We keep hearing from growers and spray contractors with small, steep or wet fields where a tractor can't go. They want a six-rotor drone that sprays crops from a 10 litre tank and that one person can unload from a pickup, fill and fly. It's a mid-priced machine. Cost matters, but not at the expense of reliability through a season. Plan on 1,000 a year.

They already own 12-cell, 44.4 V, 16 Ah packs, 190 x 152 x 65 mm and 4.2 kg each, with a QS12-S socket on one long side, so it has to fly on one of those and the pack has to swap quickly. One charge must cover a full tank. Budget 3,500 W for hover with the tank full, and have thrust for at least twice the full weight, because fields are gusty. With the pack in and the tank empty it should weigh 14.9 kg, which keeps us under 25 kg full. Ready to fly, keep it within 2.3 m over the blade tips. For transport it has to go into a space 1.1 m square and 600 mm high, without tools and without unplugging anything except the battery.

It should cover a strip at least 3 m wide from about 1.5 m above the crop, using standard ISO 8169 spray tips. It'll live in sun, dust, mud and farm chemicals and get hosed down afterwards, so keep the electronics in the body dry. Pilots will put it down with a full tank at up to 0.5 m/s on rough ground, every few minutes, all day.

---

**What six rotors have to lift**

The mass budget is 14.9 kg plus 10 kg of liquid. My tally of the pieces below comes to 16.3 kg empty, so I size everything for 26.3 kg. That is 258 N, or 43 N a rotor in hover.

Propeller size decides the power. An ideal rotor of 320 mm radius needs about 320 W for 43 N. A real one needs about 500 W at the shaft: 1.21 N m at 3,950 rpm. Six make 3.0 kW, which leaves some room for motor losses inside 3,500 W. At 250 mm radius the shafts alone would take 500 x 320/250 x 6 = 3.8 kW, so small propellers are out. Going the other way, the rotors stand 700 mm from the centre and so 700 mm from each other. Discs of 640 mm leave 60 mm between neighbours and span 2,040 mm.

The motor is a bought 180 rpm/V outrunner driving the propeller directly, rated 1.43 N m continuous and 2.8 N m peak. Thrust goes with torque, so the peak gives 43 x 2.8/1.21, about 100 N. Six make 2.3 times the full weight, if pack and controllers can feed them. Each has a potted 60 A controller, limited to 45 A from the pack, screwed against the 3 mm aluminium roof of its pod, which carries the heat away.

**Two metres of drone in a 1.1 m space**

Without blades the machine is still about 1.5 m wide, so the arms must shorten. Arms that pull off would need six power connectors and four hose couplings to be opened on every trip, in mud. I fold them sideways instead, with wires and hoses running unbroken through the hinge. The hinge is 344 mm out and folds 112 degrees, which lays each pod beside the next hinge, about 0.9 m over all. A rigid propeller, 640 mm long, would stick out or foul its neighbour, so each blade pivots 27 mm from the rotor axis and lies back along its arm.

At full thrust the hinge carries 100 N x 356 mm = 36 N m. A latch on one side would put that on one small hook. I use a screw collar all round: fork and tongue meet on flat faces 36 mm across, and an M38 x 1.5 collar draws them together in six turns by hand. The faces tip about their edge, 18 mm from the centre, so the collar must hold 36/0.018 = 2 kN. The 4 mm pin sits 12.5 mm to one side, leaving a 21 mm cable way. Fork and tongue are turned and milled from 7075, and the collar from 6061. An O-ring brakes the collar against shaking loose.

The outer arm is 30 x 1 mm 6061 tube. Where it leaves the hinge it sees 100 N x 310 mm = 31 N m on 639 mm³, or 49 MPa. Carbon tube would save about 30 g an arm, and carbon plates and roots more. I take aluminium for price and give up mass. The inner arms and motor mounts are A380 die castings, since 6,000 a year of each pays for dies.

Each inner arm is clamped between two 2 mm 7075 plates, 34 mm apart at mid-thickness. At the outer root screws the arm brings 100 N x 546 mm = 55 N m, which the plates take as 1.6 kN of push and pull in their own planes. A single plate would have to take it in bending.

**Tank, pack and centre of mass**

The tank hangs between the legs on four clamps, with the pump under it so that the suction stays flooded. The pack goes between tank and body. Centred there, even at its present height, it would leave 1 mm below the glands of the battery leads, with no room for two 4 AWG cables to bend. So the pack sits behind the glands in a 14 mm deep well, held by two straps, and slides out to the rear. I estimate that this puts the centre of mass 27 mm aft with the tank full. The rear rotors then carry 1 + 1.5 x 27/606 = 1.07 times the average, or 1.29 N m. That is 90% of their rating.

The tank is rotationally moulded HDPE with a 3 mm wall. Blow moulding is faster, but 1,000 a year doesn't repay its tooling. The filler stands ahead of the canopy, so it can be reached with everything closed.

**The spray line**

Four nozzles hang from the side and rear pods, 1.47 m across the outer pair. Each body is set on its rod so that its fan lies across the line of flight. Size 015 tips pass 0.6 l/min each at 3 bar, so four empty the tank in 10/2.4 = 4.2 minutes. The diaphragm pump gives 5 l/min open and 3.5 bar at most. Whether it holds 3 bar at 2.4 l/min is to be tested. A flow meter measures the dose and shows when the tank is empty.

**Touchdown**

At 0.5 m/s with 10 mm of give in foam, legs and soil, the machine stops at 12.5 m/s². If one skid lands first, each of its legs sees 26.3 x 22.3/2, about 300 N. The legs are 18 x 1.5 mm 7075 tube, splayed 19 degrees. At the socket's mouth the lever is 127 mm, giving 38 N m on 296 mm³, or 129 MPa against about 500. The lower plate takes much the same moment in bending and is the weaker piece. The skids are the same tube, joined by moulded nylon tees.

**Keeping wet and electric apart**

A moulded ASA canopy closes the body against a gasket round the lower plate and a rubber seal on each arm. Leads and hoses pass the floor through grommets and glands. In the spraying arms the 6 mm hose shares a braid with the motor wires, so both take the fold as one bundle, and it runs in one length from the union on the tank's side to the nozzle. It has no joint inside the body.

Assembly starts from the lower plate: leg sockets, power board, landing gear, then the six arms with their motors. The tank goes in with its pump and battery plate, then the nozzles. Avionics, upper plate and canopy follow, then the propellers, with the pack last. Three screws release the canopy, and a large opening in the upper plate gives access to the flight controller.

**Against the brief**

- Tank, 10 litres: to be tested. I estimate 10.3 inside, but the roof behind the neck is higher than the neck's inlet and traps about a quarter of a litre of air, so there is next to no margin. The roof needs a vent, or the tank more depth, before its mould is made.
- Empty mass, 14.9 kg: missed, at 16.3. Full, it is 26.3 kg instead of under 25. An operator held to 25 kg can load 8.7 kg. Carbon plates, tubes and roots are most of the way back, not costed. Of the 1.4 kg that must come off, the tubes give 6 x 30 g, and the plates and roots, 2.1 kg in aluminium, about 0.9 kg at 1.6 instead of 2.8 g/cm³; the other 0.3 kg has to be found in thinner roots or other pieces before the dies are ordered.
- Hover power, 3,500 W: narrowly missed by calculation. I expect 80 A, which is 3,550 W. The lighter frame should cure it: 3,550 x (24.9/26.3)^1.5 = 3,270 W. That is only 7% inside, on an estimated current, so it has to be measured in hover.
- Thrust of twice the weight: not shown. Motor torque gives 2.3 in all and 2.2 in level hover, where the rear rotors reach their peak first. But 2.8 N m at 6,000 rpm is 1,760 W, and 45 A at 44.4 V only 2,000 W before losses and pack sag. The current limit has to be reworked, and thrust measured on a low pack.
- Tank on one charge: met by calculation. 16 Ah at 80 A is 12 minutes, against 4.2 of spraying.
- Customer's pack: met in size (190 mm in a 195 mm well) and place, but not yet in its plug: the model's battery lead ends in an SB175, which doesn't fit the QS12-S socket. The pack slides in from the rear over a low lip, and two straps hold it. How quick a swap is needs a test.
- Span: met, 2,040 mm against 2,300.
- One person: to be tried. Without its pack the machine is 12.1 kg, but 0.9 m wide, and handholds aren't in the model yet.
- Stowed: met, about 900 mm square and 515 high, without tools. Each arm can fold fully only once its neighbour is partly folded, and only friction in the pin holds a folded arm, so a strap has to be added for the road.
- Strip of 3 m: to be tested, since downwash narrows the fans.
- ISO 8169 tips: met, the caps take their 15 mm flange and 10 mm flats.
- Dry electronics after hosing: to be tested. The hollow arms can lead water from pod and hinge into the body, so each root first needs a plug round its leads.
- Sun, dust, mud and chemicals: not shown. EPDM seals swell in oil-based sprays, so seals and hoses have to be checked against the growers' products or changed.
- Landing at 0.5 m/s: to be tested. I estimate that the tank's wall yields at its bosses from 0.6 m/s on slippery ground and the lower plate from 0.9, so the margin is thin. One foot first on rough ground, and a season's repeats, aren't in that estimate: both have to be worked out, and bosses and plate strengthened to suit. A carbon lower plate has to be worked out afresh, since it cracks where aluminium bends.
- 1,000 a year: the processes suit it. Cost: not costed.

Other weak spots: a collar tightened by hand to about 3 N m presses the hinge faces together with only some 0.7 kN, against the 2 kN of full thrust. Hover alone takes 43 x 0.356/0.018 = 0.85 kN, less nearly 0.2 kN for the outer arm's own weight. That leaves nothing for gusts, so the faces can open slightly on every flight and wear. The hinge needs a clamp that reaches 2 kN by hand, then a wear test. A collar that works loose in flight would bring the machine down, so each needs a catch that stops it turning back, freed by hand. The tank has no baffles, so slosh falls to the flight controller, which has to prove itself half full or get baffles. The motor feeds have no fuses, and there is no stop button: the radio disarms the motors and the battery plug isolates everything. A lead chafed in the hinge could burn, so each feed needs a fuse that carries the reworked current limit and opens before the lead overheats, its size to be worked out.

**Heavy frame, loose collars, bare feeds**

The model that follows still has the aluminium frame, plain collars and unfused feeds. All three hold up release: the last two for safety, the frame because a full tank takes it past 25 kg. The battery lead's SB175 plug also has to give way to the one that mates with the pack's QS12-S socket, or the machine can't be plugged in.

design.py (build123d, millimetres) builds the pieces and their assembly, and ends with product, the parts list, where each made piece names the folder of its shop programs. Its other words: bodies: what moves as one, the first standing still; joins: how the copies of a body hold; joints: a tree, each at 0 in the pose drawn; stops: copies that meet at the end of a range; order: each copy with the way it comes from, and how far; show: about six seconds of the product at work; carries: the load of its use; yearly: how many are made in a year; spec: the ratings, loads, sizes and flows of such a product; drives: what moves each axis; tools: tool points with their payload; balances: it walks, flies, swims or balances; harnesses: wires and cables with their ends, holds and runs, cut to length. Part 1 of 3:

FILE: design.py
"""Six-rotor crop spraying drone with a 10 litre tank and folding arms. The nose points to -y."""
import math
from functools import cache

from build123d import *


# Airframe. Heights are from the plane of the arms, radii from the centre of the body.
ARM_Z = 440
ARM_ANGLES = range(0, 360, 60)
SPRAY_ARMS = 4  # the side and rear arms, which come first
MOTOR_R = 700
HINGE_R = 344

# Canopy. Slopes are from the level.
LOBE_R, LOBE_HALF = 172, 26
BAY_R, BAY_HALF = 153, 25
NOSE_R, NOSE_HALF, NOSE_LOBE_HALF = 131, 29, 28  # the deeper bay in front, and the lobes' half width toward it
SKIRT_Z, HOOD_Z, WING_Z = -20, 38, 51
APRON_Z, APRON_HALF = -27, 57  # the skirt hangs lower across the nose
RIDGE_Y, ROOF_SLOPE, HOOD_SLOPE = -10, 7, 1.2
DROOP_R, DROOP_SLOPE, DROOP_ROUND = 140, 8, 90  # the hood falls away along each front lobe
BROW_R, BROW_SLOPE = 160, 60  # the bevel over each front arm
CHEEK_EDGE, CHEEK_SLOPE = [(94, -134), (111, -84)], 30  # the bevel along each front lobe's outer side
WING_FOOT, WING_SLOPES = [(8, 154), (41, -44), (49, -67), (125, -86)], (56, 62, 52)
CANOPY_ROUND, LOBE_DRAFT = 8, 3
CANOPY_WALL, CANOPY_DRAFT = 2.2, 1.5

# Centre body
PLATE_T, PLATE_INSET = 2, 4
HATCH_R, TIE_R, TIE_MOUNT = 80, 101, (9, 13, 4)
GASKET_T, GASKET_INSET, GASKET_W = 2, 1.8, 7
POST_ANGLES, POST_R, POST_SIDE, POST_SCREW_Z = (30, 90, 150), BAY_R - 8.2, 10, 0
HOSE_WAYS, LEAD_WAYS = [(89, 16), (92, 42), (-92, 42), (-89, 16)], [(116, -43), (-116, -43)]  # arms 1 to 4; compass and pump
GROMMET_HOLE, HOSE_D, THIN_LEAD_D = 9, 6, 5
AERIAL_AT, AERIAL_D, AERIAL_L = [(134, -41), (-134, -41)], 9, 62
AERIAL_THREAD, AERIAL_PITCH, AERIAL_HOLE, AERIAL_STUD = 6.35, 0.706, 6.5, 9  # 1/4-36
LEAD_AT, LEAD_D = [(-14, -14), (14, -14)], 7  # minus and plus
GLAND_D, GLAND_PITCH, GLAND_FLATS, GLAND_BORE, GLAND_L, GLAND_THREAD, GLAND_NUT = 16, 1.5, 18, 8.5, 18, 5, 2.8  # M16 x 1.5
BOARD_R, BOARD_T, BOARD_GAP = 55, 2, 6
BOARD_HOLE_R, BOARD_HOLE_ANGLES = 47, (30, 150, 270)
MOTOR_SOCKET_Y, SIGNAL_SOCKET_Y, FUSED_SOCKET_Y = -4.5, 9, 2.5  # along each edge of the board
THROTTLE_PINS = ["GND", "PWM6", "PWM5", "PWM7", "PWM4", "PWM3", "PWM2", "PWM1"]  # 7 is the pump
STANDOFF_L, DECK_T, PAD_SIZE, PAD_CORNER = 15, 1.5, (32, 26, 3), 3
FC_SIZE, PMU_SIZE, RADIO_SIZE, GNSS_D, GNSS_H = (40, 54, 14), (36, 30, 13), (44, 30, 11), 44, 12
PMU_Y, RADIO_Y, RECEIVER_R = 118, -110, 114
COMPASS_SIZE, COMPASS_DOWN, COMPASS_SADDLE, COMPASS_TIES, CABLE_TIE = (16, 12, 40), 300, 2, 24, (3.6, 1)

# Inner arm
ROOT_START, ROOT_END, FLARE_END = 108, 180, 280
ROOT_W, ROOT_H, ROOT_CORNER, ROOT_DRAFT = 40, 32, 4, 1.5
NECK_D, SPIGOT_D = 31, 29.8
SPIGOT_STOCK, SPIGOT_LEAD = 0.4, 0.6  # the spigot lies across the die's parting, so it is cast full and turned
ROOT_WALL, ROOT_WEB_T, THROAT_D, SPIGOT_BORE = 1.8, 2.4, 22.6, 24
ROOT_BOLTS, ROOT_BOSS_D = [(x, y) for x in (118, 154) for y in (-23, 23)], 9
SEAL_T, SEAL_W, SEAL_SQUEEZE, SEAL_GRIP = 1.5, 6, 0.2, 0.6

# Fold hinge, along the arm from its butt faces
SLEEVE_D, FORK_L, TONGUE_L = 33, 51, 46
HEAD_D, HEAD_L = 35.9, 15.5
SOCKET_DEPTH, GLUE_PLAY = 30, 0.1
PIN_Y, PIN_D, PIN_L, PIN_PRESS = 12.5, 4, 20, 0.08  # the coiled pin is tight in fork and tongue, and brakes the fold
KNUCKLE, KNUCKLE_ROUND, NOSE_ROUND, TONGUE_T, SLOT_W = 4, 3, 2, 10, 10.2
RECESS_Y, RECESS_DEPTH = 5, 9
WAY_D, WAY_Y, WAY_FUNNEL = 21, -2.5, 5  # cable way
FOLD = 112  # the pod then lies beside the next hinge
FORK_SCREW_X = -46.5
RIVET_X, RIVET_D, RIVET_HOLE = 37, 3.2, 3.3
RING_X, RING_BORE, RING_CORD, RING_GROOVE_D, RING_GROOVE_W = -11, 33, 1.5, 33.3, 2  # the O-ring that brakes the collar, squeezed 10%
THREAD_D, THREAD_PITCH, THREAD_FROM, THREAD_TO = 38, 1.5, 4, 12  # M38 x 1.5
CREST_EASE, FLANK_EASE = 0.15, 0.28  # the tongue's thread is cut so far under size, for play when both threads are hard anodised
COLLAR_D, COLLAR_BACK, COLLAR_FRONT = 43, -18, 13
COLLAR_BORE, COLLAR_LIP_D, COLLAR_RELIEF_D, COLLAR_RELIEF = 36, 33.4, 38.4, 3
FLUTES, FLUTE_D, FLUTE_DEPTH, FLUTE_L = 12, 8, 0.9, 22

# Outer arm and pod, from the rotor's axis
TUBE_D, TUBE_WALL = 30, 1
POD_BACK, POD_FRONT, POD_HALF, POD_CORNER, POD_BOTTOM, POD_TOP = -44, 43, 25, 10, -16, 18
POD_WALL, POD_ROOF, POD_DRAFT = 2, 3, 1.5
CLAMP_BACK, CLAMP_D, CLAMP_SLOTS, CLAMP_SLOT_TOP, SLIT = -83, 34.4, (-72.5, -61.5), 4, 2
CLAMP_BORE, TUBE_STOP, POD_WAY_D = 30.05, -46, 26
EAR_HALF, EAR_BOTTOM, EAR_SEAT, CLAMP_SCREWS, CLAMP_SCREW_Z, STOP_SCREW_X = 6, -23, 5, (-78, -67), -19.5, -53
COVER_T, COVER_SCREWS = 2, [(x, y) for x in (-38, 28) for y in (-19.5, 19.5)]
MOTOR_PCD, PHASE_AT, PHASE_SLOT = 32, (26, -3), (11, 22)  # the slot passes the motor's plug
ESC_SIZE, ESC_X = (60, 30, 16), -10
ESC_SOCKET, ESC_SOCKET_AT = (14, 22, 10), (6, -10)  # MR60 under the case
ESC_SCREWS, ESC_LUG_T = [(-22, -19), (-22, 19)], 3

# Motor, from its seat on the pod
BELL_D, BELL_FROM, BELL_RIM, BELL_TOP, PROP_SEAT, PROP_SEAT_D = 76, 2.5, 28, 32, 40, 26
STATOR_D, STATOR_H, STATOR_Z, STATOR_TEETH, MAGNETS = 68, 18, 6, 24, 28
BASE_D, BASE_T = 71, 3
SHAFT_D, BEARING_D, BEARING_W, BEARING_Z = 8, 19, 6, (3, 21)  # 698 bearings

# Propeller
PROP_R, PIVOT_R, PIVOT_D, PIVOT_HOLE = 320, 27, 6, 6.1
HUB_W, HUB_T, HUB_BOSS, HUB_PLATE_T, HUB_SCREW_X = 22, 4, 13, 2, 9
BLADE_ROOT_T, BLADE_ROOT_R, BLADE_NECK, WASHER_T, WASHER_D = 6.5, 13, 12, 0.5, 20
BUSH_D, BUSH_WAIST = 10, 9.2
BLADE_FIRST, BLADE_STEP, BLADE_EDGE = 10.5, 22, 0.9
BLADE_ROWS = [  # leading edge, trailing edge, pitch angle, thickness
    (12, -11.5, 0, 6), (14.5, -23, 14, 5.5), (16, -31, 20, 4.9), (16, -33, 18, 4.4), (16, -32, 16, 4.1),
    (15.5, -30, 14, 3.9), (15, -28, 12, 3.6), (14, -25.5, 10.5, 3.3), (13, -23, 9, 3), (12, -21, 8, 2.8),
    (11, -19, 7, 2.5), (10.5, -17, 6.5, 2.2), (10, -15, 6, 2), (9.5, -12.5, 5.5, 1.7)]
# The twist is set so that a rotor lifts its sixth of 26.3 kg at 3950 rpm and 1.21 N m, and 100 N at peak torque

# Drop nozzle
ROD_X, ROD_D, ROD_WALL, ROD_BORE, ROD_END_Z = 33, 12, 1.5, 12.1, -166
FOOT_D, FOOT_L, FOOT_T, FOOT_SCREW_Z = 16, 45, 4.5, -9
FOOT_BACK, ROD_BOSS_D, ROD_BOSS_X = -25, 7, -12.6
NOZZLE_TURNS = (0, -60, 60, 0)  # each body is turned on its rod so that its fan lies across the line of flight
NOZZLE_D, NOZZLE_SOCKET, NOZZLE_WAIST, NOZZLE_L = 17, 10, 4, 16
NOZZLE_SPIGOT, NOZZLE_BORE, WEEP_D = 16, 11, 2
LUG_D, LUG_R, LUG_Z, LUG_TURN, LUG_DETENT = 4, 10, -13, 60, 0.3  # the cap's bayonet
BARB_D, BARB_L, BARB_CONE, BARB_NECK_D, BARB_NECK = 5.2, 21, 4, 4.3, 6  # for a 6 x 4 hose
FERRULE_D, FERRULE_L = 7.6, 10
NOZZLE_CAP_D, NOZZLE_CAP_H, NOZZLE_CAP_FLOOR, NOZZLE_WINGS = 24, 16, 2, 29
TIP_D, TIP_BODY_D, TIP_FLATS, TIP_PLAY = 15, 12.3, 10, 0.3  # ISO 8169 spray tip
TIP_FLANGE, STRAINER_FLANGE, TIP_GASKET_T, TIP_SQUEEZE = 1.5, 0.8, 1.5, 0.25  # a gasket lies on each side of the strainer's flange

# Landing gear
LEG_X, LEG_Y, LEG_SPLAY = 94, 70, 19
LEG_D, LEG_WALL, LEG_BORE = 18, 1.5, 18.1
SKID_L, FOOT_SLEEVE_D, FOOT_SLEEVE_L, FOOT_SLEEVE_END = 454, 30, 118, 6
FOOT_SLEEVE_GRIP = 2
LEG_SOCKET_D, LEG_SOCKET_L, LEG_SEAT, LEG_BOLT = 24, 40, 8, 28
FLANGE_SIZE, FLANGE_X, FLANGE_SCREWS = (42, 30, 5.5), 3, [(x, y) for x in (-11.5, 19.5) for y in (-10, 10)]
TEE_D, TEE_RUN, TEE_STEM, TEE_SEAT, TEE_BOLT = 23.5, 44, 38, 13, 28
TEE_BLEND, TEE_RIB_H, TEE_RIB_W = 2, 1.5, 2  # the leg stands on two ribs, above the round of its socket's floor
BRACKET_DOWN, BRACKET_W, BRACKET_D, BRACKET_EAR = 160, 24, 23, 18.5
BRACKET_FOOT, BRACKET_FOOT_T, BRACKET_HALF, BRACKET_SCREW_Y, BRACKET_EAR_HALF, BRACKET_CLAMP_X = 13, 3, 22, 17, 5, 14.5

# Tank, from the middle of its top
TANK_Z = -99
TANK_FRONT, TANK_BELT, TANK_BILGE, TANK_KEEL_HALF, TANK_CORNER = -126, -96, -121, 40, 30
TANK_BACK, TANK_FLOOR, TANK_WALL, TANK_ROUND = 156, -171, 3, 7
SADDLE_HALF, SADDLE_H = 84, 4
CHIN_Z, CHIN_SLOPE = -115, 41
NECK_Y, NECK_Z, NECK_TILT, FILLER_D = -186, 12, 15, 70
FILLER_H, FILLER_CORE_D, FILLER_BORE, FILLER_ROUND = 14, 66, 53, 2.5
FILLER_PITCH, FILLER_TURNS, FILLER_START, RIDGE_ROOT, RIDGE_CREST, FILLER_PLAY = 5, 1.5, -10.5, 3, 1.4, 0.6  # moulded thread 70 x 5
CAP_GASKET_T, CAP_SQUEEZE, CAP_RELIEF, CAP_LEAD, VENT_D = 2, 0.4, 5, 3, 4
CAP_D, CAP_H, CAP_TOP, CAP_NOTCHES = 78, 19, 3, 10
SUMP_W, SUMP_Z = 44, -202
SUMP_HALF, OUTLET_Z, PORT_HOLE, PORT_D, PORT_T = 22, -184, 17, 21, 3
DRAIN_THREAD, DRAIN_PITCH, DRAIN_L, STRAINER_D = 14, 1.5, 10, 11  # M14 x 1.5
INSERT_D, INSERT_L, INSERT_FLANGE_D, INSERT_FLANGE, INSERT_THREAD = 12, 13, 18, 2, 11  # blind M4 bosses, spin-welded

# Battery, pump and plumbing
TRAY_FRONT, TRAY_HALF, TRAY_ROWS = -72, 77, (-45, 2)
TRAY_SLOTS, TRAY_SLOT, TRAY_SLOT_PITCH = [(-63, 2), (-35, 3), (0, 3), (35, 3), (63, 2)], (6.5, 12), 9  # middle and count of each group
DECK_SCREWS = [(x, -66) for x in (-68, 68)]
WELL_Y, WELL_DROP, WELL_PLAY, TRAY_LIP, TRAY_BEND, TRAY_WING = 16, 14, 2.5, 10, 2, 86  # the well that holds the pack
WELL_SCREWS, WELL_WINDOW, WELL_WINDOW_Y = [(x, y) for x in (-66, 66) for y in (40, 140)], (44, 40), (56, 112, 168)
BATTERY_SIZE, MAT_SIZE = (152, 190, 65), (148, 186, 3)
STRAP_Y, STRAP_W, STRAP_T = (112, 193), 20, 1.2
BATTERY_SOCKET, BATTERY_SOCKET_AT = (55, 26, 23), (37, 33)  # along and up on its left side
PUMP_Y, PUMP_SCREWS, PUMP_DROP, PUMP_PORT = 100, [(x, y) for x in (-26, 26) for y in (-29, 29)], 28, 42
TAIL_D, TAIL_L, SUCTION_HOSE, CLIP_W = 10.5, 16, (14, 10), 7  # hose tails of outlet and pump
METER_L, METER_D, METER_THREAD, METER_PITCH, METER_STUD = 46, 30, 13.2, 1.337, 9  # G1/4
METER_SEAL, METER_SQUEEZE = (18, METER_THREAD, 1.5), 0.3  # the parallel thread seals at its shoulder
PUSH_IN_D, PUSH_IN_ARM, PUSH_IN_LUG = 13, 19, 10
SPLITTER_Y, SPLITTER_DOWN, SPLITTER_PITCH = 31, 126, 18

# Sizes that follow from those above
X, Y, Z = Vector(1, 0, 0), Vector(0, 1, 0), Vector(0, 0, 1)
UP = (Align.CENTER, Align.CENTER, Align.MIN)
DOWN = (Align.CENTER, Align.CENTER, Align.MAX)
COARSE = {3: 0.5, 4: 0.7, 5: 0.8}


def sin(degrees):
    return math.sin(math.radians(degrees))


def cos(degrees):
    return math.cos(math.radians(degrees))


def tan(degrees):
    return math.tan(math.radians(degrees))


def polar(radius, angle, across=0):
    return radius * cos(angle) - across * sin(angle), radius * sin(angle) + across * cos(angle)


FLOOR_Z, CEILING_Z = -ROOT_H / 2, ROOT_H / 2
BELLY_Z, TOP_Z = FLOOR_Z - PLATE_T, CEILING_Z + PLATE_T
BOARD_Z = FLOOR_Z + BOARD_GAP
DECK_Z = BOARD_Z + BOARD_T + STANDOFF_L
BOARD_HOLES = [polar(BOARD_HOLE_R, a) for a in BOARD_HOLE_ANGLES]
SLOT_DEPTH = (KNUCKLE - (HEAD_D / 2 - PIN_Y) * cos(FOLD)) / sin(FOLD)  # its floor stops the fold
TUBE_FROM = HINGE_R + TONGUE_L - SOCKET_DEPTH
TUBE_L = MOTOR_R + TUBE_STOP - TUBE_FROM
HUB_H = HUB_T + BLADE_ROOT_T + 2 * WASHER_T
BLADE_SWING = 180 - math.degrees(math.atan2(HUB_W / 2, PIVOT_R - HUB_BOSS) + math.asin(BLADE_ROOT_R / math.hypot(HUB_W / 2, PIVOT_R - HUB_BOSS)))
FOOT_Z = POD_BOTTOM - COVER_T
ESC_Z = POD_TOP - POD_ROOF - ESC_SIZE[2]
ROD_L = FOOT_Z - ROD_END_Z
TIP_SEAL = STRAINER_FLANGE + 2 * (TIP_GASKET_T - TIP_SQUEEZE)
STRAINER_Z = TIP_FLANGE + TIP_GASKET_T - TIP_SQUEEZE
TIP_GASKETS = (STRAINER_Z - TIP_GASKET_T, STRAINER_Z + STRAINER_FLANGE)
LEG_SPAN = (ARM_Z + BELLY_Z - FOOT_SLEEVE_D / 2) / cos(LEG_SPLAY)
LEG_L = LEG_SPAN - LEG_SEAT - TEE_SEAT
TANK_HALF = LEG_X + (BELLY_Z - TANK_Z) * tan(LEG_SPLAY) - (BRACKET_FOOT + INSERT_FLANGE) / cos(LEG_SPLAY)
TRAY_Z = TANK_Z + SADDLE_H + INSERT_FLANGE
WELL_Z = TRAY_Z - WELL_DROP
BATTERY_Y, BATTERY_Z = WELL_Y + PLATE_T + WELL_PLAY + BATTERY_SIZE[1] / 2, WELL_Z + PLATE_T + MAT_SIZE[2]
TRAY_BACK = 2 * BATTERY_Y - WELL_Y
LEG_PLACES = [Rot(0, 0, turn) * Pos(LEG_X, y, BELLY_Z) * Rot(0, -LEG_SPLAY, 0) for turn in (0, 180) for y in (-LEG_Y, LEG_Y)]
FILLER = Pos(0, NECK_Y, NECK_Z) * Rot(NECK_TILT, 0, 0)
SIDE_INSERTS = [Pos(0, 0, -TANK_Z) * leg * Pos(-BRACKET_FOOT - INSERT_FLANGE, s * BRACKET_SCREW_Y, -BRACKET_DOWN) * Rot(0, 90, 0)
                for leg in LEG_PLACES for s in (-1, 1)]
TOP_INSERTS = [*[Pos(x, y, SADDLE_H) for x, y in DECK_SCREWS], *[Pos(x, y, SADDLE_H - WELL_DROP) for x, y in WELL_SCREWS]]
SPLITTER_INSERTS = [Pos(0, SPLITTER_Y - LEG_Y, -TANK_Z) * leg * Pos(-BRACKET_FOOT - INSERT_FLANGE, 0, -SPLITTER_DOWN) * Rot(0, 90, 0)
                    for leg in LEG_PLACES[1:3]]
PUMP_INSERTS = [Pos(x, PUMP_Y + y, TANK_FLOOR) * Rot(180, 0, 0) for x, y in PUMP_SCREWS]
INSERTS = SIDE_INSERTS + PUMP_INSERTS + TOP_INSERTS + SPLITTER_INSERTS
OUTLET, DRAIN = (Pos(0, s * SUMP_HALF, OUTLET_Z) * Rot(-90 * s, 0, 0) for s in (1, -1))


def point(place, x=0, y=0, z=0):
    return (place * Pos(x, y, z)).position


def way(place, direction):
    return point(place, *direction) - place.position


def outline(points, plane=Plane.XY, radius=0, grow=0):
    """A closed sketch through points, moved outward by grow, its corners rounded."""
    with BuildSketch(plane) as sketch:
        Polygon(*points, align=None)
        if grow:
            offset(amount=grow, kind=Kind.INTERSECTION)
        if radius:
            fillet(sketch.vertices(), radius)
    return sketch.sketch


def both_sides(points):
    return [*points, *[(-x, y) for x, y in reversed(points)]]


def hole(at, along, d, depth, tap=False, sink=0):
    return {"at": Vector(at), "along": Vector(along), "d": d, "depth": depth, "tap": tap, "sink": sink}


def drill(*holes):
    """Cuts holes in the piece being built. The core hole of a thread runs two pitches deeper."""
    for h in holes:
        with Locations(Plane(h["at"], z_dir=h["along"])):
            Cylinder(h["d"] / 2, h["depth"], align=UP, mode=Mode.SUBTRACT)
            if h["tap"]:
                Cylinder((h["d"] - COARSE[h["d"]]) / 2, h["depth"] + 2 * COARSE[h["d"]], align=UP, mode=Mode.SUBTRACT)
            if h["sink"]:
                Cone(h["sink"] / 2, h["d"] / 2 - 0.5, (h["sink"] - h["d"]) / 2 + 0.5, align=UP, mode=Mode.SUBTRACT)


def drilled_tube(d, wall, length, holes):
    with BuildPart() as tube:
        with BuildSketch():
            Circle(d / 2)
            Circle(d / 2 - wall, mode=Mode.SUBTRACT)
        extrude(amount=length)
        drill(*holes)
    return tube.part


def ring(outside, inside, thickness):
    return drilled_tube(outside, (outside - inside) / 2, thickness, [])


# ---------------------------------------------------------------- centre body
def star(lobe_r=LOBE_R):
    """The body's plan: a lobe at each arm, and a bay between each two."""
    corners = [polar(r, a + turn, s * half) for a in (-60, 0, 60) for r, turn, half in ((lobe_r, 0, LOBE_HALF), (BAY_R, 30, BAY_HALF)) for s in (-1, 1)]
    return both_sides([(NOSE_HALF, -NOSE_R), polar(lobe_r, -60, -NOSE_LOBE_HALF), *corners[1:-1]])


def facet(start, end, z, slope):
    """The plane through a level line at height z, which falls away on the line's right."""
    along = (Vector(end) - Vector(start)).normalized()
    return Plane((*start, z), x_dir=along, z_dir=along.cross(Z) * sin(slope) + Z * cos(slope))


ROOF = facet((1, RIDGE_Y), (0, RIDGE_Y), WING_Z, ROOF_SLOPE)
HOOD = facet((1, -NOSE_R), (0, -NOSE_R), HOOD_Z, HOOD_SLOPE)
DROOP, BROW = (facet(polar(r, -60), polar(r, -60, 1), HOOD_Z, slope) for r, slope in ((DROOP_R, DROOP_SLOPE), (BROW_R, BROW_SLOPE)))
CHEEK = facet(*CHEEK_EDGE, HOOD_Z, CHEEK_SLOPE)
WING_FLANKS = [facet(a, b, HOOD_Z, slope) for a, b, slope in zip(WING_FOOT, WING_FOOT[1:], WING_SLOPES)]
CANOPY_SCREW_R = BAY_R - (POST_SCREW_Z - SKIRT_Z - 3) * tan(CANOPY_DRAFT)
CANOPY_HOLES = [hole((*polar(BAY_R, a), POST_SCREW_Z), polar(-1, a), 3.4, 5) for a in POST_ANGLES]


def roof_block(facets, wall):
    """A block over the body's right half, cut down to one wall under the facets."""
    with BuildPart() as block:
        with Locations((LOBE_R, 0, WING_Z - wall)):
            Box(2 * LOBE_R, 2 * LOBE_R, 2 * WING_Z, align=DOWN)
        for plane in facets:
            split(bisect_by=plane.offset(-wall), keep=Keep.BOTTOM)
    return block.part


@cache
def canopy_form(wall=0):
    """The canopy as a solid, or with wall the room inside it. Both run on below the rim."""
    with BuildPart() as roof:  # the low hood in front runs back between the wings as a V
        add(roof_block([HOOD, DROOP, ROOF], wall))
        fillet(roof.edges().sort_by_distance(DROOP.origin)[0], DROOP_ROUND - wall)
        for bevel in (BROW, CHEEK):
            split(bisect_by=bevel.offset(-wall), keep=Keep.BOTTOM)
        add(roof_block([ROOF, *WING_FLANKS], wall))
        mirror(about=Plane.YZ)
    with BuildPart() as form:
        extrude(outline(star(), grow=-wall), 2 * WING_Z, both=True)
        rim, lobes = Plane.XY.offset(SKIRT_Z), len(ARM_ANGLES)
        draft(form.faces().filter_by(Axis.Z, reverse=True).sort_by_distance((0, 0, 0))[:-lobes], rim, CANOPY_DRAFT)
        draft(form.faces().sort_by_distance((0, 0, 0))[-lobes:], rim, LOBE_DRAFT)  # the mould's halves shut on each other in the arms' notches
        add(roof.part, mode=Mode.INTERSECT)
        fillet([edge for edge in form.edges() if edge.center().Z > SKIRT_Z], CANOPY_ROUND - wall)
    return form.part


@cache
def under_canopy():
    """What lies below the canopy's rim."""
    with BuildPart() as under:
        with Locations((0, 0, SKIRT_Z)):
            Box(3 * LOBE_R, 3 * LOBE_R, 2 * WING_Z, align=DOWN)
        extrude(outline(both_sides([(NOSE_HALF - 3, APRON_Z), (APRON_HALF, SKIRT_Z)]), Plane.XZ), 2 * LOBE_R, dir=-Y, mode=Mode.SUBTRACT)
    return under.part


@cache
def canopy_moulding():
    half, top = ROOT_W / 2 + SEAL_T - SEAL_SQUEEZE, ROOT_H / 2 + SEAL_T - SEAL_SQUEEZE
    notch = both_sides([(half + 40 * tan(ROOT_DRAFT), -40), (half - top * tan(ROOT_DRAFT), top)])
    with BuildPart() as shell:
        add(canopy_form())
        add(under_canopy(), mode=Mode.SUBTRACT)
        add(canopy_form(CANOPY_WALL), mode=Mode.SUBTRACT)
        for a in ARM_ANGLES:
            extrude(outline(notch, Plane.YZ.rotated((0, 0, a)).offset(LOBE_R - 6), ROOT_CORNER + SEAL_T), 10, mode=Mode.SUBTRACT)
    return shell.part


def make_canopy():
    with BuildPart() as canopy:
        add(canopy_moulding())
        drill(*CANOPY_HOLES)
    return canopy.part


def centre_plate_sketch(lobe_r=LOBE_R):
    with BuildSketch() as plate:
        add(outline(star(lobe_r), radius=4, grow=-PLATE_INSET))
        with Locations([polar(x, a, y) for a in ARM_ANGLES for x, y in ROOT_BOLTS]):
            Circle(4.3 / 2, mode=Mode.SUBTRACT)
        with Locations([polar(POST_R, a) for a in POST_ANGLES]):
            Circle(3.4 / 2, mode=Mode.SUBTRACT)
    return plate.sketch


def make_lower_plate():
    with BuildPart() as plate:
        with BuildSketch():
            add(centre_plate_sketch())
            leg_screws = [(sx * (LEG_X + x), sy * LEG_Y + y) for sx in (-1, 1) for sy in (-1, 1) for x, y in FLANGE_SCREWS]
            for places, d in ((BOARD_HOLES, 3.4), (leg_screws, 4.3), (HOSE_WAYS + LEAD_WAYS, GROMMET_HOLE), (AERIAL_AT, AERIAL_HOLE),
                              (LEAD_AT, GLAND_D + 0.3)):
                with Locations(places):
                    Circle(d / 2, mode=Mode.SUBTRACT)
        extrude(amount=PLATE_T)
    return plate.part


def make_rim_gasket():
    """It is bonded under the lower plate's rim, and its edge presses on the canopy's skirt."""
    with BuildPart() as gasket:
        with BuildSketch():
            add(outline(star(), radius=CANOPY_ROUND - GASKET_INSET, grow=-GASKET_INSET))
            add(outline(star(), grow=-GASKET_INSET - GASKET_W), mode=Mode.SUBTRACT)
            with Locations([polar(POST_R, a) for a in POST_ANGLES]):
                Circle(3.2, mode=Mode.SUBTRACT)
            with GridLocations(2 * (LEG_X + FLANGE_X), 2 * LEG_Y, 2, 2):
                RectangleRounded(FLANGE_SIZE[0] + 2.5, FLANGE_SIZE[1] + 1, 4.5, mode=Mode.SUBTRACT)
        extrude(amount=GASKET_T)
    return gasket.part


def make_upper_plate():
    with BuildPart() as plate:
        with BuildSketch():
            add(centre_plate_sketch(LOBE_R - 1))  # the lobes' ends lean in
            add(outline([polar(HATCH_R / cos(15), a) for a in range(15, 360, 30)], radius=10), mode=Mode.SUBTRACT)
        extrude(amount=PLATE_T)
    return plate.part


POST_HOLES = [hole((0, 0, FLOOR_Z), Z, 3, 8, tap=True), hole((0, 0, CEILING_Z), -Z, 3, 8, tap=True),
              hole((POST_SIDE / 2, 0, POST_SCREW_Z), -X, 3, POST_SIDE + 1.5, tap=True)]


def make_canopy_post():
    with BuildPart() as post:
        Box(POST_SIDE, POST_SIDE, ROOT_H)
        drill(*POST_HOLES)
    return post.part


BOARD_OUTLINE = [polar(BOARD_R / cos(15), a) for a in range(15, 360, 30)]


def make_power_board():
    with BuildPart() as board:
        extrude(outline(BOARD_OUTLINE), BOARD_T)
        drill(*[hole(at, Z, 3.2, BOARD_T) for at in BOARD_HOLES], *[hole(at, Z, LEAD_D, BOARD_T) for at in LEAD_AT])
    return board.part


def make_avionics_deck():
    with BuildPart() as deck:
        with BuildSketch():
            RectangleRounded(FC_SIZE[0] + 4, FC_SIZE[1] + 4, 4)
            for a in BOARD_HOLE_ANGLES:
                with Locations(polar(BOARD_HOLE_R / 2, a)):
                    SlotCenterToCenter(BOARD_HOLE_R, 12, rotation=a)
            with Locations(BOARD_HOLES):
                Circle(3.4 / 2, mode=Mode.SUBTRACT)
        extrude(amount=DECK_T)
    return deck.part


def soft_pad(width, length, thickness):
    with BuildPart() as pad:
        with BuildSketch():
            RectangleRounded(width, length, PAD_CORNER)
        extrude(amount=thickness)
    return pad.part


def make_damping_pad():
    return soft_pad(*PAD_SIZE)


def make_battery_mat():
    return soft_pad(*MAT_SIZE)


# ---------------------------------------------------------------- arms
def root_section(x, width, height, corner):
    """A rounded box section across the arm, its sides drafted from the middle."""
    lean = height / 2 * tan(ROOT_DRAFT)
    with BuildSketch(Plane.YZ.offset(x)) as section:
        Polygon(*both_sides([(width / 2 - lean, -height / 2), (width / 2, 0), (width / 2 - lean, height / 2)]), align=None)
        fillet([v for v in section.vertices() if abs(v.Y) > 1], corner)
    return section.sketch


def flare(x0, x1, first, last, steps=6):
    """Sections that ease from one width, height and corner to another."""
    eased = [(k / steps, (1 - cos(180 * k / steps)) / 2) for k in range(steps + 1)]
    return [root_section(x0 + (x1 - x0) * t, *[a + (b - a) * e for a, b in zip(first, last)]) for t, e in eased]


SHOULDER_R = HINGE_R - FORK_L
SPIGOT_END = SHOULDER_R + SOCKET_DEPTH
INNER_ARM_HOLES = [*[hole((x, y, s * ROOT_H / 2), -s * Z, 4, 10, tap=True) for x, y in ROOT_BOLTS for s in (1, -1)],
                   hole((HINGE_R + FORK_SCREW_X, 0, -SPIGOT_D / 2), Z, 3, 4.5, tap=True)]


@cache
def inner_arm_cores():
    """The long core from the root and the short one from the spigot, which meet at the throat."""
    with BuildPart() as long_core:
        loft([root_section(ROOT_START, ROOT_W - 2 * ROOT_WALL, ROOT_H - 2 * ROOT_WALL, 6), root_section(ROOT_END + 10, 34.4, 26.6, 6),
              root_section(FLARE_END - 25, 26.6, 25.2, 10.8), root_section(FLARE_END, THROAT_D, THROAT_D, 10.6)], ruled=True)
    with BuildPart() as short_core:
        revolve(outline([(FLARE_END, 0), (FLARE_END, THROAT_D / 2 - 0.2), (SPIGOT_END, SPIGOT_BORE / 2), (SPIGOT_END, 0)]), Axis.X)
    return long_core.part, short_core.part


@cache
def inner_arm_form():
    root, neck = (ROOT_W, ROOT_H, ROOT_CORNER), (NECK_D, NECK_D, NECK_D / 2 - 0.4)
    with BuildPart() as form:
        extrude(root_section(ROOT_START, *root), ROOT_END - ROOT_START)
        loft(flare(ROOT_END, SHOULDER_R, root, neck))
        revolve(outline([(SHOULDER_R, 0), (SHOULDER_R, SPIGOT_D / 2), (SPIGOT_END - SPIGOT_LEAD, SPIGOT_D / 2),
                         (SPIGOT_END, SPIGOT_D / 2 - SPIGOT_LEAD), (SPIGOT_END, 0)]), Axis.X)
        for x, y in ROOT_BOLTS:
            with BuildSketch():
                with Locations((x, y - math.copysign(3, y))):
                    RectangleRounded(ROOT_BOSS_D, ROOT_BOSS_D + 6, 3)
            extrude(amount=ROOT_H / 2, both=True, taper=ROOT_DRAFT)
        (first, y), (last, _) = ROOT_BOLTS[1::2]
        with Locations(((first + last) / 2, 0)):  # a web joins the bosses
            Box(last - first, 2 * y + ROOT_BOSS_D + 1, ROOT_WEB_T)
    return form.part


def make_inner_arm():
    with BuildPart() as arm:
        add(inner_arm_form())
        add(inner_arm_cores(), mode=Mode.SUBTRACT)
        drill(*INNER_ARM_HOLES)
    return arm.part


def make_arm_seal():
    """It fills the canopy's notch, and below presses on the lower plate's edge."""
    with BuildPart() as seal:
        with BuildSketch(Plane.YZ) as section:
            Polygon(*both_sides([(ROOT_W / 2 + SEAL_T - z * tan(ROOT_DRAFT), z) for z in (BELLY_Z, CEILING_Z + SEAL_T)]), align=None)
            fillet(section.vertices().group_by(Axis.Y)[-1], ROOT_CORNER + SEAL_T)
        extrude(amount=SEAL_W)
        extrude(root_section(0, ROOT_W - SEAL_GRIP, ROOT_H - SEAL_GRIP, ROOT_CORNER), SEAL_W, mode=Mode.SUBTRACT)
    return seal.part


# Turned outlines, as (x along the arm, radius)
FORK_OUTSIDE = [(-FORK_L, SLEEVE_D / 2 - 0.4), (-FORK_L + 0.4, SLEEVE_D / 2), (-HEAD_L, SLEEVE_D / 2), (-HEAD_L, HEAD_D / 2), (KNUCKLE, HEAD_D / 2)]
FORK_INSIDE = [(-FORK_L, TUBE_D / 2 + 0.3), (-FORK_L + 0.3, TUBE_D / 2), (-FORK_L + SOCKET_DEPTH, TUBE_D / 2), (-FORK_L + SOCKET_DEPTH, 13.5),
               (-10, 13.5), (-10, 7.5)]
TONGUE_OUTSIDE = [(TONGUE_L, SLEEVE_D / 2 - 0.4), (TONGUE_L - 0.4, SLEEVE_D / 2), (THREAD_TO, SLEEVE_D / 2), (THREAD_TO, HEAD_D / 2),
                  (THREAD_TO - 1, THREAD_D / 2),
                  (THREAD_FROM + 1, THREAD_D / 2), (THREAD_FROM, HEAD_D / 2), (-SLOT_DEPTH, HEAD_D / 2)]
TONGUE_INSIDE = [(TONGUE_L, TUBE_D / 2 + 0.35), (TONGUE_L - 0.3, (TUBE_D + GLUE_PLAY) / 2), (TONGUE_L - SOCKET_DEPTH, (TUBE_D + GLUE_PLAY) / 2),
                 (TONGUE_L - SOCKET_DEPTH, TUBE_D / 2 - TUBE_WALL), (TONGUE_L - SOCKET_DEPTH - WAY_FUNNEL, 7.5)]
COLLAR_OUTSIDE = [(COLLAR_FRONT, COLLAR_D / 2 - 1), (COLLAR_FRONT - 2, COLLAR_D / 2), (COLLAR_BACK + 2, COLLAR_D / 2),
                  (COLLAR_BACK, COLLAR_D / 2 - 2)]
COLLAR_INSIDE = [(COLLAR_FRONT, THREAD_D / 2), (THREAD_FROM, THREAD_D / 2), (THREAD_FROM, COLLAR_RELIEF_D / 2),
                 (THREAD_FROM - COLLAR_RELIEF, COLLAR_RELIEF_D / 2),
                 (THREAD_FROM - COLLAR_RELIEF, COLLAR_BORE / 2 + 0.18), (THREAD_FROM - COLLAR_RELIEF - 1, COLLAR_BORE / 2),
                 (-HEAD_L, COLLAR_BORE / 2), (-HEAD_L, COLLAR_LIP_D / 2), (COLLAR_BACK, COLLAR_LIP_D / 2)]
FORK_HOLES = [hole((FORK_SCREW_X, 0, -SLEEVE_D / 2), Z, 3.2, 3)]
TONGUE_HOLES = [hole((RIVET_X, -SLEEVE_D / 2, 0), Y, RIVET_HOLE, 3)]
PIN_SPOT_D = 5


def knuckle_cut(reach, inner, outer):
    """Takes the end of a hinge half down to its butt face, and leaves the knuckle, rounded toward the bore and away from it."""
    with BuildSketch() as knuckle:
        with Locations((0, PIN_Y)):
            Rectangle(2 * abs(reach), 2 * KNUCKLE)
        fillet(knuckle.vertices().group_by(Axis.Y)[0], inner)
        fillet(knuckle.vertices().group_by(Axis.Y)[-1], outer)
    with BuildSketch() as cut:
        with Locations((reach, 0)):
            Rectangle(2 * abs(reach), 2 * HEAD_D)
        add(knuckle.sketch, mode=Mode.SUBTRACT)
    extrude(cut.sketch, HEAD_D, both=True, mode=Mode.SUBTRACT)


def make_hinge_fork():
    with BuildPart() as fork:
        revolve(outline([*FORK_OUTSIDE, (KNUCKLE, FORK_INSIDE[-1][1]), *reversed(FORK_INSIDE)]), Axis.X)
        with BuildSketch():
            with Locations((RING_X, RING_GROOVE_D / 2)):
                Rectangle(RING_GROOVE_W, 2 * RING_CORD, align=(Align.CENTER, Align.MIN))
        revolve(axis=Axis.X, mode=Mode.SUBTRACT)
        knuckle_cut(KNUCKLE, KNUCKLE_ROUND, KNUCKLE_ROUND)
        with Locations((-SLOT_DEPTH, 0, 0)):
            Box(20, 20, SLOT_W, align=(Align.MIN, Align.MIN, Align.CENTER), mode=Mode.SUBTRACT)
        drill(hole((KNUCKLE, WAY_Y, 0), -X, WAY_D, 20), *FORK_HOLES)
        drill(hole((0, PIN_Y, 20), -Z, PIN_D, 40), hole((0, PIN_Y, PIN_L / 2), Z, PIN_SPOT_D, 10))
    return fork.part


def make_hinge_tongue():
    with BuildPart() as tongue:
        revolve(outline([*TONGUE_OUTSIDE, (-SLOT_DEPTH, TONGUE_INSIDE[-1][1]), *reversed(TONGUE_INSIDE)]), Axis.X)
        knuckle_cut(-SLOT_DEPTH, NOSE_ROUND, KNUCKLE)  # its nose butts on the floor of the fork's slot, in line with the pin
        with Locations([(RECESS_DEPTH, RECESS_Y, s * (TONGUE_T / 2 + 10)) for s in (-1, 1)]):
            Box(20, 20, 20, align=(Align.MAX, Align.MIN, Align.CENTER), mode=Mode.SUBTRACT)
        with Locations((RECESS_DEPTH, PIN_Y + KNUCKLE, 0)):  # the tongue's back
            Box(20, 20, 20, align=(Align.MAX, Align.MIN, Align.CENTER), mode=Mode.SUBTRACT)
        drill(hole((-SLOT_DEPTH, WAY_Y, 0), X, WAY_D, 25), hole((0, PIN_Y, 20), -Z, PIN_D, 40), *TONGUE_HOLES)
    return tongue.part


def make_lock_collar():
    with BuildPart() as collar:
        revolve(outline([*COLLAR_OUTSIDE, *reversed(COLLAR_INSIDE)]), Axis.X)
        with BuildSketch(Plane.YZ.offset(COLLAR_FRONT)):
            with PolarLocations((COLLAR_D + FLUTE_D) / 2 - FLUTE_DEPTH, FLUTES):
                Circle(FLUTE_D / 2)
        extrude(amount=-FLUTE_L, mode=Mode.SUBTRACT)
    return collar.part


# The tube's z runs out along the arm, and its x points down.
OUTER_TUBE_HOLES = [hole((0, -TUBE_D / 2, HINGE_R + RIVET_X - TUBE_FROM), Y, RIVET_HOLE, 3),
                    hole((TUBE_D / 2, 0, MOTOR_R + STOP_SCREW_X - TUBE_FROM), -X, 3.2, 3)]


def make_outer_tube():
    return drilled_tube(TUBE_D, TUBE_WALL, TUBE_L, OUTER_TUBE_HOLES)


# ---------------------------------------------------------------- pods
POD_PLAN = [(POD_BACK, -POD_HALF), (POD_FRONT - POD_CORNER, -POD_HALF), (POD_FRONT, POD_CORNER - POD_HALF),
            (POD_FRONT, POD_HALF - POD_CORNER), (POD_FRONT - POD_CORNER, POD_HALF), (POD_BACK, POD_HALF)]
MOTOR_SCREWS = [polar(MOTOR_PCD / 2, a) for a in range(45, 360, 90)]
STOP_BOSS_Z = -19
MOUNT_HOLES = [*[hole((x, y, POD_BOTTOM), Z, 3, 11, tap=True) for x, y in COVER_SCREWS],
               *[hole((x, y, ESC_Z + ESC_LUG_T), Z, 3, 6, tap=True) for x, y in ESC_SCREWS],
               *[hole((x, y, POD_TOP - POD_ROOF), Z, 3.4, POD_ROOF + 1, sink=6.9) for x, y in MOTOR_SCREWS],
               hole((STOP_SCREW_X, 0, STOP_BOSS_Z), Z, 3, 6, tap=True)]


@cache
def mount_form():
    with BuildPart() as form:
        for height in (POD_TOP, POD_BOTTOM):
            extrude(outline(POD_PLAN, radius=2), height, taper=POD_DRAFT)
        with Locations(Plane.YZ.offset(CLAMP_BACK)):
            Cylinder(CLAMP_D / 2, POD_BACK - CLAMP_BACK - 2, align=UP)
        with Locations(Plane.YZ.offset(POD_BACK - 2)):
            Cone(CLAMP_D / 2, -POD_BOTTOM - 0.8, 3, align=UP)
        ears = [(CLAMP_BACK + 0.2, -EAR_HALF), (CLAMP_SLOTS[1], -EAR_HALF), (CLAMP_SLOTS[1], EAR_HALF), (CLAMP_BACK + 0.2, EAR_HALF)]
        extrude(outline(ears, Plane.XY.offset(EAR_BOTTOM + 10), 1), -10, taper=POD_DRAFT)
        with Locations((STOP_SCREW_X, 0, STOP_BOSS_Z)):
            Cone(3.5, 4, 4.5, align=UP)
    return form.part


@cache
def mount_rooms():
    """The controller's pocket with its screw bosses and lead slot, and the cored bore for the tube."""
    depth = POD_TOP - POD_ROOF - POD_BOTTOM
    with BuildPart() as pocket:
        extrude(outline(POD_PLAN, Plane.XY.offset(POD_BOTTOM), 2, -POD_WALL), depth, taper=POD_DRAFT)
        for x, y in COVER_SCREWS:
            side = math.copysign(1, y)
            boss = [(x - math.copysign(3.2, x), y - side * 3.2), (x + math.copysign(20, x), y - side * 3.2),
                    (x + math.copysign(20, x), y + side * 12), (x - math.copysign(3.2, x), y + side * 12)]
            loft([outline(boss, Plane.XY.offset(POD_BOTTOM + z), 3 + z * tan(POD_DRAFT), z * tan(POD_DRAFT)) for z in (0, depth)], ruled=True,
                 mode=Mode.SUBTRACT)
        for x, y in ESC_SCREWS:
            side = math.copysign(1, y)
            seat = [(x - 3.2, y - side * 3.2), (x + 3.2, y - side * 3.2), (x + 3.2, y + side * 12), (x - 3.2, y + side * 12)]
            loft([outline(seat, Plane.XY.offset(ESC_Z + ESC_LUG_T + z), 3 + z * tan(POD_DRAFT), z * tan(POD_DRAFT)) for z in (0, ESC_SIZE[2])],
                 ruled=True, mode=Mode.SUBTRACT)
        with BuildSketch(Plane.XY.offset(POD_TOP)):
            with Locations(PHASE_AT):
                RectangleRounded(*PHASE_SLOT, 4)
        extrude(amount=-POD_ROOF, taper=-2 * POD_DRAFT)
    with BuildPart() as bore:
        revolve(outline([(CLAMP_BACK, 0), (CLAMP_BACK, TUBE_D / 2 - 0.3), (TUBE_STOP - 0.5, TUBE_D / 2 - 1), (TUBE_STOP - 0.5, POD_WAY_D / 2 + 0.2),
                         (POD_BACK + 4, POD_WAY_D / 2), (POD_BACK + 4, 0)]), Axis.X)
    return pocket.part, bore.part


def make_motor_mount():
    with BuildPart() as mount:
        add(mount_form())
        add(mount_rooms(), mode=Mode.SUBTRACT)
        drill(hole((CLAMP_BACK, 0, 0), X, CLAMP_BORE, TUBE_STOP - CLAMP_BACK, sink=CLAMP_BORE + 1), *MOUNT_HOLES)
        with Locations([(x, 0, CLAMP_SLOT_TOP) for x in CLAMP_SLOTS]):
            Box(SLIT, 40, 40, align=DOWN, mode=Mode.SUBTRACT)
        with Locations((CLAMP_SLOTS[1], 0, 0)):
            Box(30, SLIT, 30, align=(Align.MAX, Align.CENTER, Align.MAX), mode=Mode.SUBTRACT)
        for x in CLAMP_SCREWS:
            drill(hole((x, -EAR_SEAT, CLAMP_SCREW_Z), -Y, 6, 10), hole((x, 0, CLAMP_SCREW_Z), -Y, 3.4, 10),
                  hole((x, 0, CLAMP_SCREW_Z), Y, 3, 10, tap=True))
    return mount.part


def make_pod_cover():
    with BuildPart() as cover:
        with BuildSketch():
            add(outline(POD_PLAN, radius=2, grow=-0.5))
            with Locations(COVER_SCREWS):
                Circle(3.4 / 2, mode=Mode.SUBTRACT)
            with Locations((ROD_X - 1, 0)):  # hose way and drain
                SlotOverall(12, 9, mode=Mode.SUBTRACT)
        extrude(amount=COVER_T)
    return cover.part


# ---------------------------------------------------------------- propellers
def hub_sketch():
    with BuildSketch() as hub:
        SlotCenterToCenter(2 * PIVOT_R, HUB_W)
        with GridLocations(2 * PIVOT_R, 0, 2, 1):
            Circle(PIVOT_HOLE / 2, mode=Mode.SUBTRACT)
        with GridLocations(2 * HUB_SCREW_X, 0, 2, 1):
            Circle(3.2 / 2, mode=Mode.SUBTRACT)
        Circle(SHAFT_D / 2, mode=Mode.SUBTRACT)
    return hub.sketch


def make_propeller_hub():
    with BuildPart() as hub:
        extrude(hub_sketch(), HUB_H)
        with Locations([(s * (HUB_BOSS + 15), 0, HUB_T) for s in (-1, 1)]):
            Box(30, 30, HUB_H, align=UP, mode=Mode.SUBTRACT)
        drill(hole((0, 0, 0), Z, SHAFT_D, HUB_H, sink=SHAFT_D + 0.6))
    return hub.part


def make_hub_plate():
    with BuildPart() as plate:
        extrude(hub_sketch(), HUB_PLATE_T)
    return plate.part


def make_blade_washer():
    return ring(WASHER_D, PIVOT_D + 0.3, WASHER_T)


BUSH_OUTSIDE = [(d / 2, z * BLADE_ROOT_T / 4) for d, z in ((BUSH_D, 2), (BUSH_D, 1), (BUSH_WAIST, 1), (BUSH_WAIST, -1), (BUSH_D, -1), (BUSH_D, -2))]


def make_blade_bush():
    with BuildPart() as bush:
        revolve(outline([(PIVOT_HOLE / 2, BLADE_ROOT_T / 2), *BUSH_OUTSIDE, (PIVOT_HOLE / 2, -BLADE_ROOT_T / 2)], Plane.XZ), Axis.Z)
    return bush.part


def blade_plane(k, pitch):
    """The plane of the blade's k-th section, its x along the chord toward the leading edge."""
    return Plane((BLADE_FIRST + k * BLADE_STEP, 0, 0), x_dir=(0, cos(pitch), sin(pitch)), z_dir=X)


def aerofoil(k, lead, trail, pitch, thickness):
    """A NACA four-digit section with a blunt trailing edge. The first is a full oval, which all but fills the root."""
    chord, camber = (lead - trail) / cos(pitch), 0.25 * thickness * min(k, 2) / 2
    points = []
    for angle in range(-90, 91, 10):
        u = 1 - cos(angle)
        half = 5 * (thickness - 0.3 * BLADE_EDGE) * (0.2969 * math.sqrt(u) - 0.126 * u - 0.3516 * u ** 2 + 0.2843 * u ** 3 - 0.1036 * u ** 4) + u * BLADE_EDGE / 2
        if k == 0:
            half = (thickness - u * BLADE_EDGE) / 2 * math.sqrt(max(0, 1 - (2 * u - 1) ** 4)) + u * BLADE_EDGE / 2
        points.append((lead / cos(pitch) - u * chord, 4 * camber * u * (1 - u) + math.copysign(half, angle)))
    with BuildSketch(blade_plane(k, pitch)) as section:
        with BuildLine():
            add(Edge.make_spline([Vector(p) for p in points], parameters=list(range(len(points)))))
            Line(points[-1], points[0])
        make_face()
    return section.sketch


@cache
def make_blade_ccw():
    tip = PROP_R - PIVOT_R
    with BuildPart() as root:
        with BuildSketch():
            Circle(BLADE_ROOT_R)
            Rectangle(BLADE_NECK, 2 * BLADE_ROOT_R, align=(Align.MIN, Align.CENTER))
        extrude(amount=BLADE_ROOT_T / 2, both=True)
        chamfer([e for e in root.edges().filter_by(Plane.XY) if e.center().X < BLADE_NECK - 1], 1)
        revolve(outline([(0, BLADE_ROOT_T / 2), *BUSH_OUTSIDE, (0, -BLADE_ROOT_T / 2)], Plane.XZ), Axis.Z, mode=Mode.SUBTRACT)
    with BuildPart() as blade:
        loft([aerofoil(k, *row) for k, row in enumerate(BLADE_ROWS)])
        with BuildSketch():
            with Locations((tip, -1.5)):
                Rectangle(20, 40)
            with Locations((tip - 14, -1.5)):
                Circle(14, mode=Mode.SUBTRACT)
        extrude(amount=10, both=True, mode=Mode.SUBTRACT)
        add(root.part)
    return blade.part


def make_blade_cw():
    with BuildPart() as blade:
        mirror(make_blade_ccw(), Plane.XZ)
    return blade.part


# ---------------------------------------------------------------- drop nozzles
FOOT_SCREWS = [(x - ROD_X, y) for x, y in COVER_SCREWS if x > 0]

ROD_FOOT_HOLES = [hole((0, 0, -FOOT_L), Z, ROD_BORE, FOOT_L + 1), hole((ROD_BOSS_X, 0, FOOT_SCREW_Z), X, 3, 8, tap=True),
                  *[hole(at, -Z, 3.4, FOOT_T + 0.5) for at in FOOT_SCREWS]]
ROD_HOLES = [hole((-ROD_D / 2, 0, FOOT_Z + FOOT_SCREW_Z - ROD_END_Z), X, 3.1, 3),
             *[hole((*polar(-ROD_D / 2, a), NOZZLE_SOCKET / 2), polar(1, a), 3.1, 3) for a in sorted(set(NOZZLE_TURNS))],
             hole((-ROD_D / 2, 0, NOZZLE_SOCKET + WEEP_D), X, WEEP_D, 3)]  # a leak at the hose tail shows and drains here
FOOT_TAPER = 0.45


@cache
def rod_foot_casting():
    with BuildPart() as foot:
        with BuildSketch():
            add(outline([(max(x - ROD_X, FOOT_BACK), y) for x, y in POD_PLAN], radius=3, grow=-0.5))
        extrude(amount=-FOOT_T, taper=POD_DRAFT)
        with BuildSketch(Plane.XY.offset(-FOOT_T)):
            with Locations((ROD_BOSS_X - 0.04, 0)):
                RectangleRounded(ROD_BOSS_D, ROD_BOSS_D, 0.6, align=(Align.MIN, Align.CENTER))
        extrude(amount=FOOT_SCREW_Z + FOOT_T - ROD_BOSS_D / 2, taper=POD_DRAFT)
        Cone(FOOT_D / 2 - FOOT_TAPER, FOOT_D / 2, FOOT_L, align=DOWN)
        Cone(ROD_D / 2 - 1.1, ROD_D / 2 - 0.2, FOOT_L, align=DOWN, mode=Mode.SUBTRACT)
    return foot.part


def make_rod_foot():
    with BuildPart() as foot:
        add(rod_foot_casting())
        drill(*ROD_FOOT_HOLES)
    return foot.part


def make_nozzle_rod():
    return drilled_tube(ROD_D, ROD_WALL, ROD_L, ROD_HOLES)


NOZZLE_HOLES = [hole((ROD_BOSS_X, 0, NOZZLE_SOCKET / 2), X, 3, 7.8, tap=True)]


@cache
def nozzle_moulding():
    """Socket for the rod and hose tail above; bayonet lugs and strainer chamber below."""
    with BuildPart() as body:
        revolve(outline([(1.35, BARB_L), (1.9, BARB_L), (BARB_D / 2, BARB_L - BARB_CONE), (BARB_D / 2 + 0.2, 0), (ROD_BORE / 2, 0),
                         (ROD_BORE / 2 + 0.1, NOZZLE_SOCKET - 0.5), (ROD_BORE / 2 + 0.6, NOZZLE_SOCKET), (NOZZLE_D / 2 - 0.5, NOZZLE_SOCKET),
                         (NOZZLE_D / 2, NOZZLE_SOCKET - 1), (NOZZLE_D / 2, 0.5 - NOZZLE_WAIST), (NOZZLE_SPIGOT / 2, -NOZZLE_WAIST),
                         (NOZZLE_SPIGOT / 2, 0.5 - NOZZLE_L), (NOZZLE_SPIGOT / 2 - 0.5, -NOZZLE_L),
                         (NOZZLE_BORE / 2, -NOZZLE_L), (NOZZLE_BORE / 2 - 0.3, -2.5), (1.1, -2.5)], Plane.XZ), Axis.Z)
        with Locations([Plane((0, s * (NOZZLE_BORE / 2 + 1), LUG_Z), z_dir=Y * s) for s in (-1, 1)]):
            Cylinder(LUG_D / 2, LUG_R - NOZZLE_BORE / 2 - 1.2, align=UP)
        with Locations(Plane((ROD_BOSS_X, 0, NOZZLE_SOCKET / 2), z_dir=X)):
            Cone(ROD_BOSS_D / 2 - 0.2, ROD_BOSS_D / 2, -ROD_BOSS_X - NOZZLE_D / 2 + 1.2, align=UP)
            Cone(1.22, 1.15, -ROD_BOSS_X - NOZZLE_D / 2 + 1.3, align=UP, mode=Mode.SUBTRACT)
    return body.part


def make_nozzle_body():
    barb_neck = ring(2 * BARB_D, BARB_NECK_D, BARB_NECK)
    with BuildPart() as body:
        add(nozzle_moulding())
        with Locations((0, 0, BARB_L - BARB_CONE - BARB_NECK)):
            add(barb_neck, mode=Mode.SUBTRACT)
        drill(*NOZZLE_HOLES)
    return body.part


def tip_sketch(play=0):
    """The body of a spray tip, its flats along the fan."""
    with BuildSketch() as section:
        Circle((TIP_BODY_D + play) / 2)
        Rectangle(TIP_D, TIP_FLATS + play, mode=Mode.INTERSECT)
    return section.sketch


CAP_LUG_Z = NOZZLE_CAP_FLOOR + TIP_FLANGE + TIP_SEAL + NOZZLE_L + LUG_Z
WINDOW_FLOOR = CAP_LUG_Z - LUG_D / 2 - 0.7


def nozzle_cap_core():
    """The cap's bore, the grooves by which the lugs enter, and the slot that keys the tip."""
    with BuildPart() as core:
        r, depth = NOZZLE_SPIGOT / 2 + 0.1, NOZZLE_CAP_H - NOZZLE_CAP_FLOOR
        revolve(outline([(0, NOZZLE_CAP_FLOOR), (r, NOZZLE_CAP_FLOOR), (r + depth * tan(0.6), NOZZLE_CAP_H - 0.5), (r + 0.6, NOZZLE_CAP_H),
                         (0, NOZZLE_CAP_H)], Plane.XZ), Axis.Z)
        with BuildSketch(Plane.XY.offset(WINDOW_FLOOR)):
            Rectangle(LUG_D + 0.4, 2 * LUG_R, rotation=LUG_TURN / 2)
        extrude(amount=NOZZLE_CAP_H - WINDOW_FLOOR, taper=-0.6)
        extrude(tip_sketch(TIP_PLAY).rotate(Axis.Z, -LUG_TURN / 2), NOZZLE_CAP_FLOOR)
    return core.part


def make_nozzle_cap():
    """A quick cap. Its two windows run along y; each leads a lug from its groove up a ramp, over a detent and against a stop."""
    seat, stop = CAP_LUG_Z + LUG_D / 2, (LUG_R - 0.2) * sin(LUG_TURN / 2) + LUG_D / 2 * cos(LUG_TURN / 2)
    window = [(stop, WINDOW_FLOOR), (stop, seat), (3, seat), (1.8, seat - LUG_DETENT), (1, seat - LUG_DETENT), (-stop - 0.4, seat + 0.8),
              (-stop - 0.4, WINDOW_FLOOR)]
    with BuildPart() as cap:
        revolve(outline([(0, 0), (NOZZLE_CAP_D / 2 - 2, 0), (NOZZLE_CAP_D / 2, 2), (NOZZLE_CAP_D / 2, NOZZLE_CAP_H), (0, NOZZLE_CAP_H)],
                        Plane.XZ), Axis.Z)
        wings = both_sides([(NOZZLE_CAP_D / 2 - 1, 2), (NOZZLE_WINGS / 2, 5), (NOZZLE_WINGS / 2, NOZZLE_CAP_H)])
        extrude(outline(wings, Plane.XZ), 1.4, both=True)
        for s in (-1, 1):
            extrude(outline([(s * x, z) for x, z in window], Plane.XZ), NOZZLE_CAP_D, dir=Y * s, mode=Mode.SUBTRACT)
        add(nozzle_cap_core(), mode=Mode.SUBTRACT)
    return cap.part


# ---------------------------------------------------------------- landing gear
FLANGE_PLANE = Plane.XY.rotated((0, LEG_SPLAY, 0))
LEG_SOCKET_HOLES = [*[hole(FLANGE_PLANE.from_local_coords(at), -FLANGE_PLANE.z_dir, 4, FLANGE_SIZE[2] + 2, tap=True) for at in FLANGE_SCREWS],
                    hole((0, -LEG_SOCKET_D / 2, -LEG_BOLT), Y, 3.2, LEG_SOCKET_D + 1)]
SOCKET_TAPER, GATE_LAND = 0.8, 2


@cache
def leg_socket_casting():
    """Its z runs up the leg; the flange lies aslant under the lower plate."""
    length, width, thickness = FLANGE_SIZE
    with BuildPart() as socket:
        with Locations((0, 0, -LEG_SOCKET_L)):
            Cone(LEG_SOCKET_D / 2 - SOCKET_TAPER, LEG_SOCKET_D / 2 + SOCKET_TAPER, 2 * LEG_SOCKET_L, align=UP)
        split(bisect_by=FLANGE_PLANE.offset(-1), keep=Keep.BOTTOM)
        for drop, less in ((0, 0), (GATE_LAND, 0), (thickness, 0.6)):
            with BuildSketch(FLANGE_PLANE.offset(-drop)):
                with Locations((FLANGE_X + drop * tan(LEG_SPLAY), 0)):
                    RectangleRounded(length - less, width - less, 4 - less / 2)
        loft(ruled=True)
        with Locations((0, 0, -LEG_SOCKET_L)):
            Cone(LEG_D / 2 - 0.25, LEG_D / 2 - 0.9, LEG_SOCKET_L - LEG_SEAT - 0.4, align=UP, mode=Mode.SUBTRACT)
        with Locations((0, 0, 3 - LEG_SEAT)):
            Cone(7.5, 8.2, 12, align=UP, mode=Mode.SUBTRACT)
    return socket.part


def make_leg_socket():
    with BuildPart() as socket:
        add(leg_socket_casting())
        drill(hole((0, 0, -LEG_SOCKET_L), Z, LEG_BORE, LEG_SOCKET_L - LEG_SEAT, sink=LEG_BORE + 1), *LEG_SOCKET_HOLES)
    return socket.part


LEG_HOLES = [hole((0, -LEG_D / 2, z), Y, 3.2, LEG_D + 1) for z in (TEE_BOLT - TEE_SEAT, LEG_L + LEG_SEAT - LEG_BOLT)]
SKID_HOLES = [hole((LEG_D / 2, 0, SKID_L / 2 + y), -X, 3.4, LEG_D + 1) for y in (-LEG_Y, LEG_Y)]


def make_leg():
    return drilled_tube(LEG_D, LEG_WALL, LEG_L, LEG_HOLES)


def make_skid():
    return drilled_tube(LEG_D, LEG_WALL, SKID_L, SKID_HOLES)
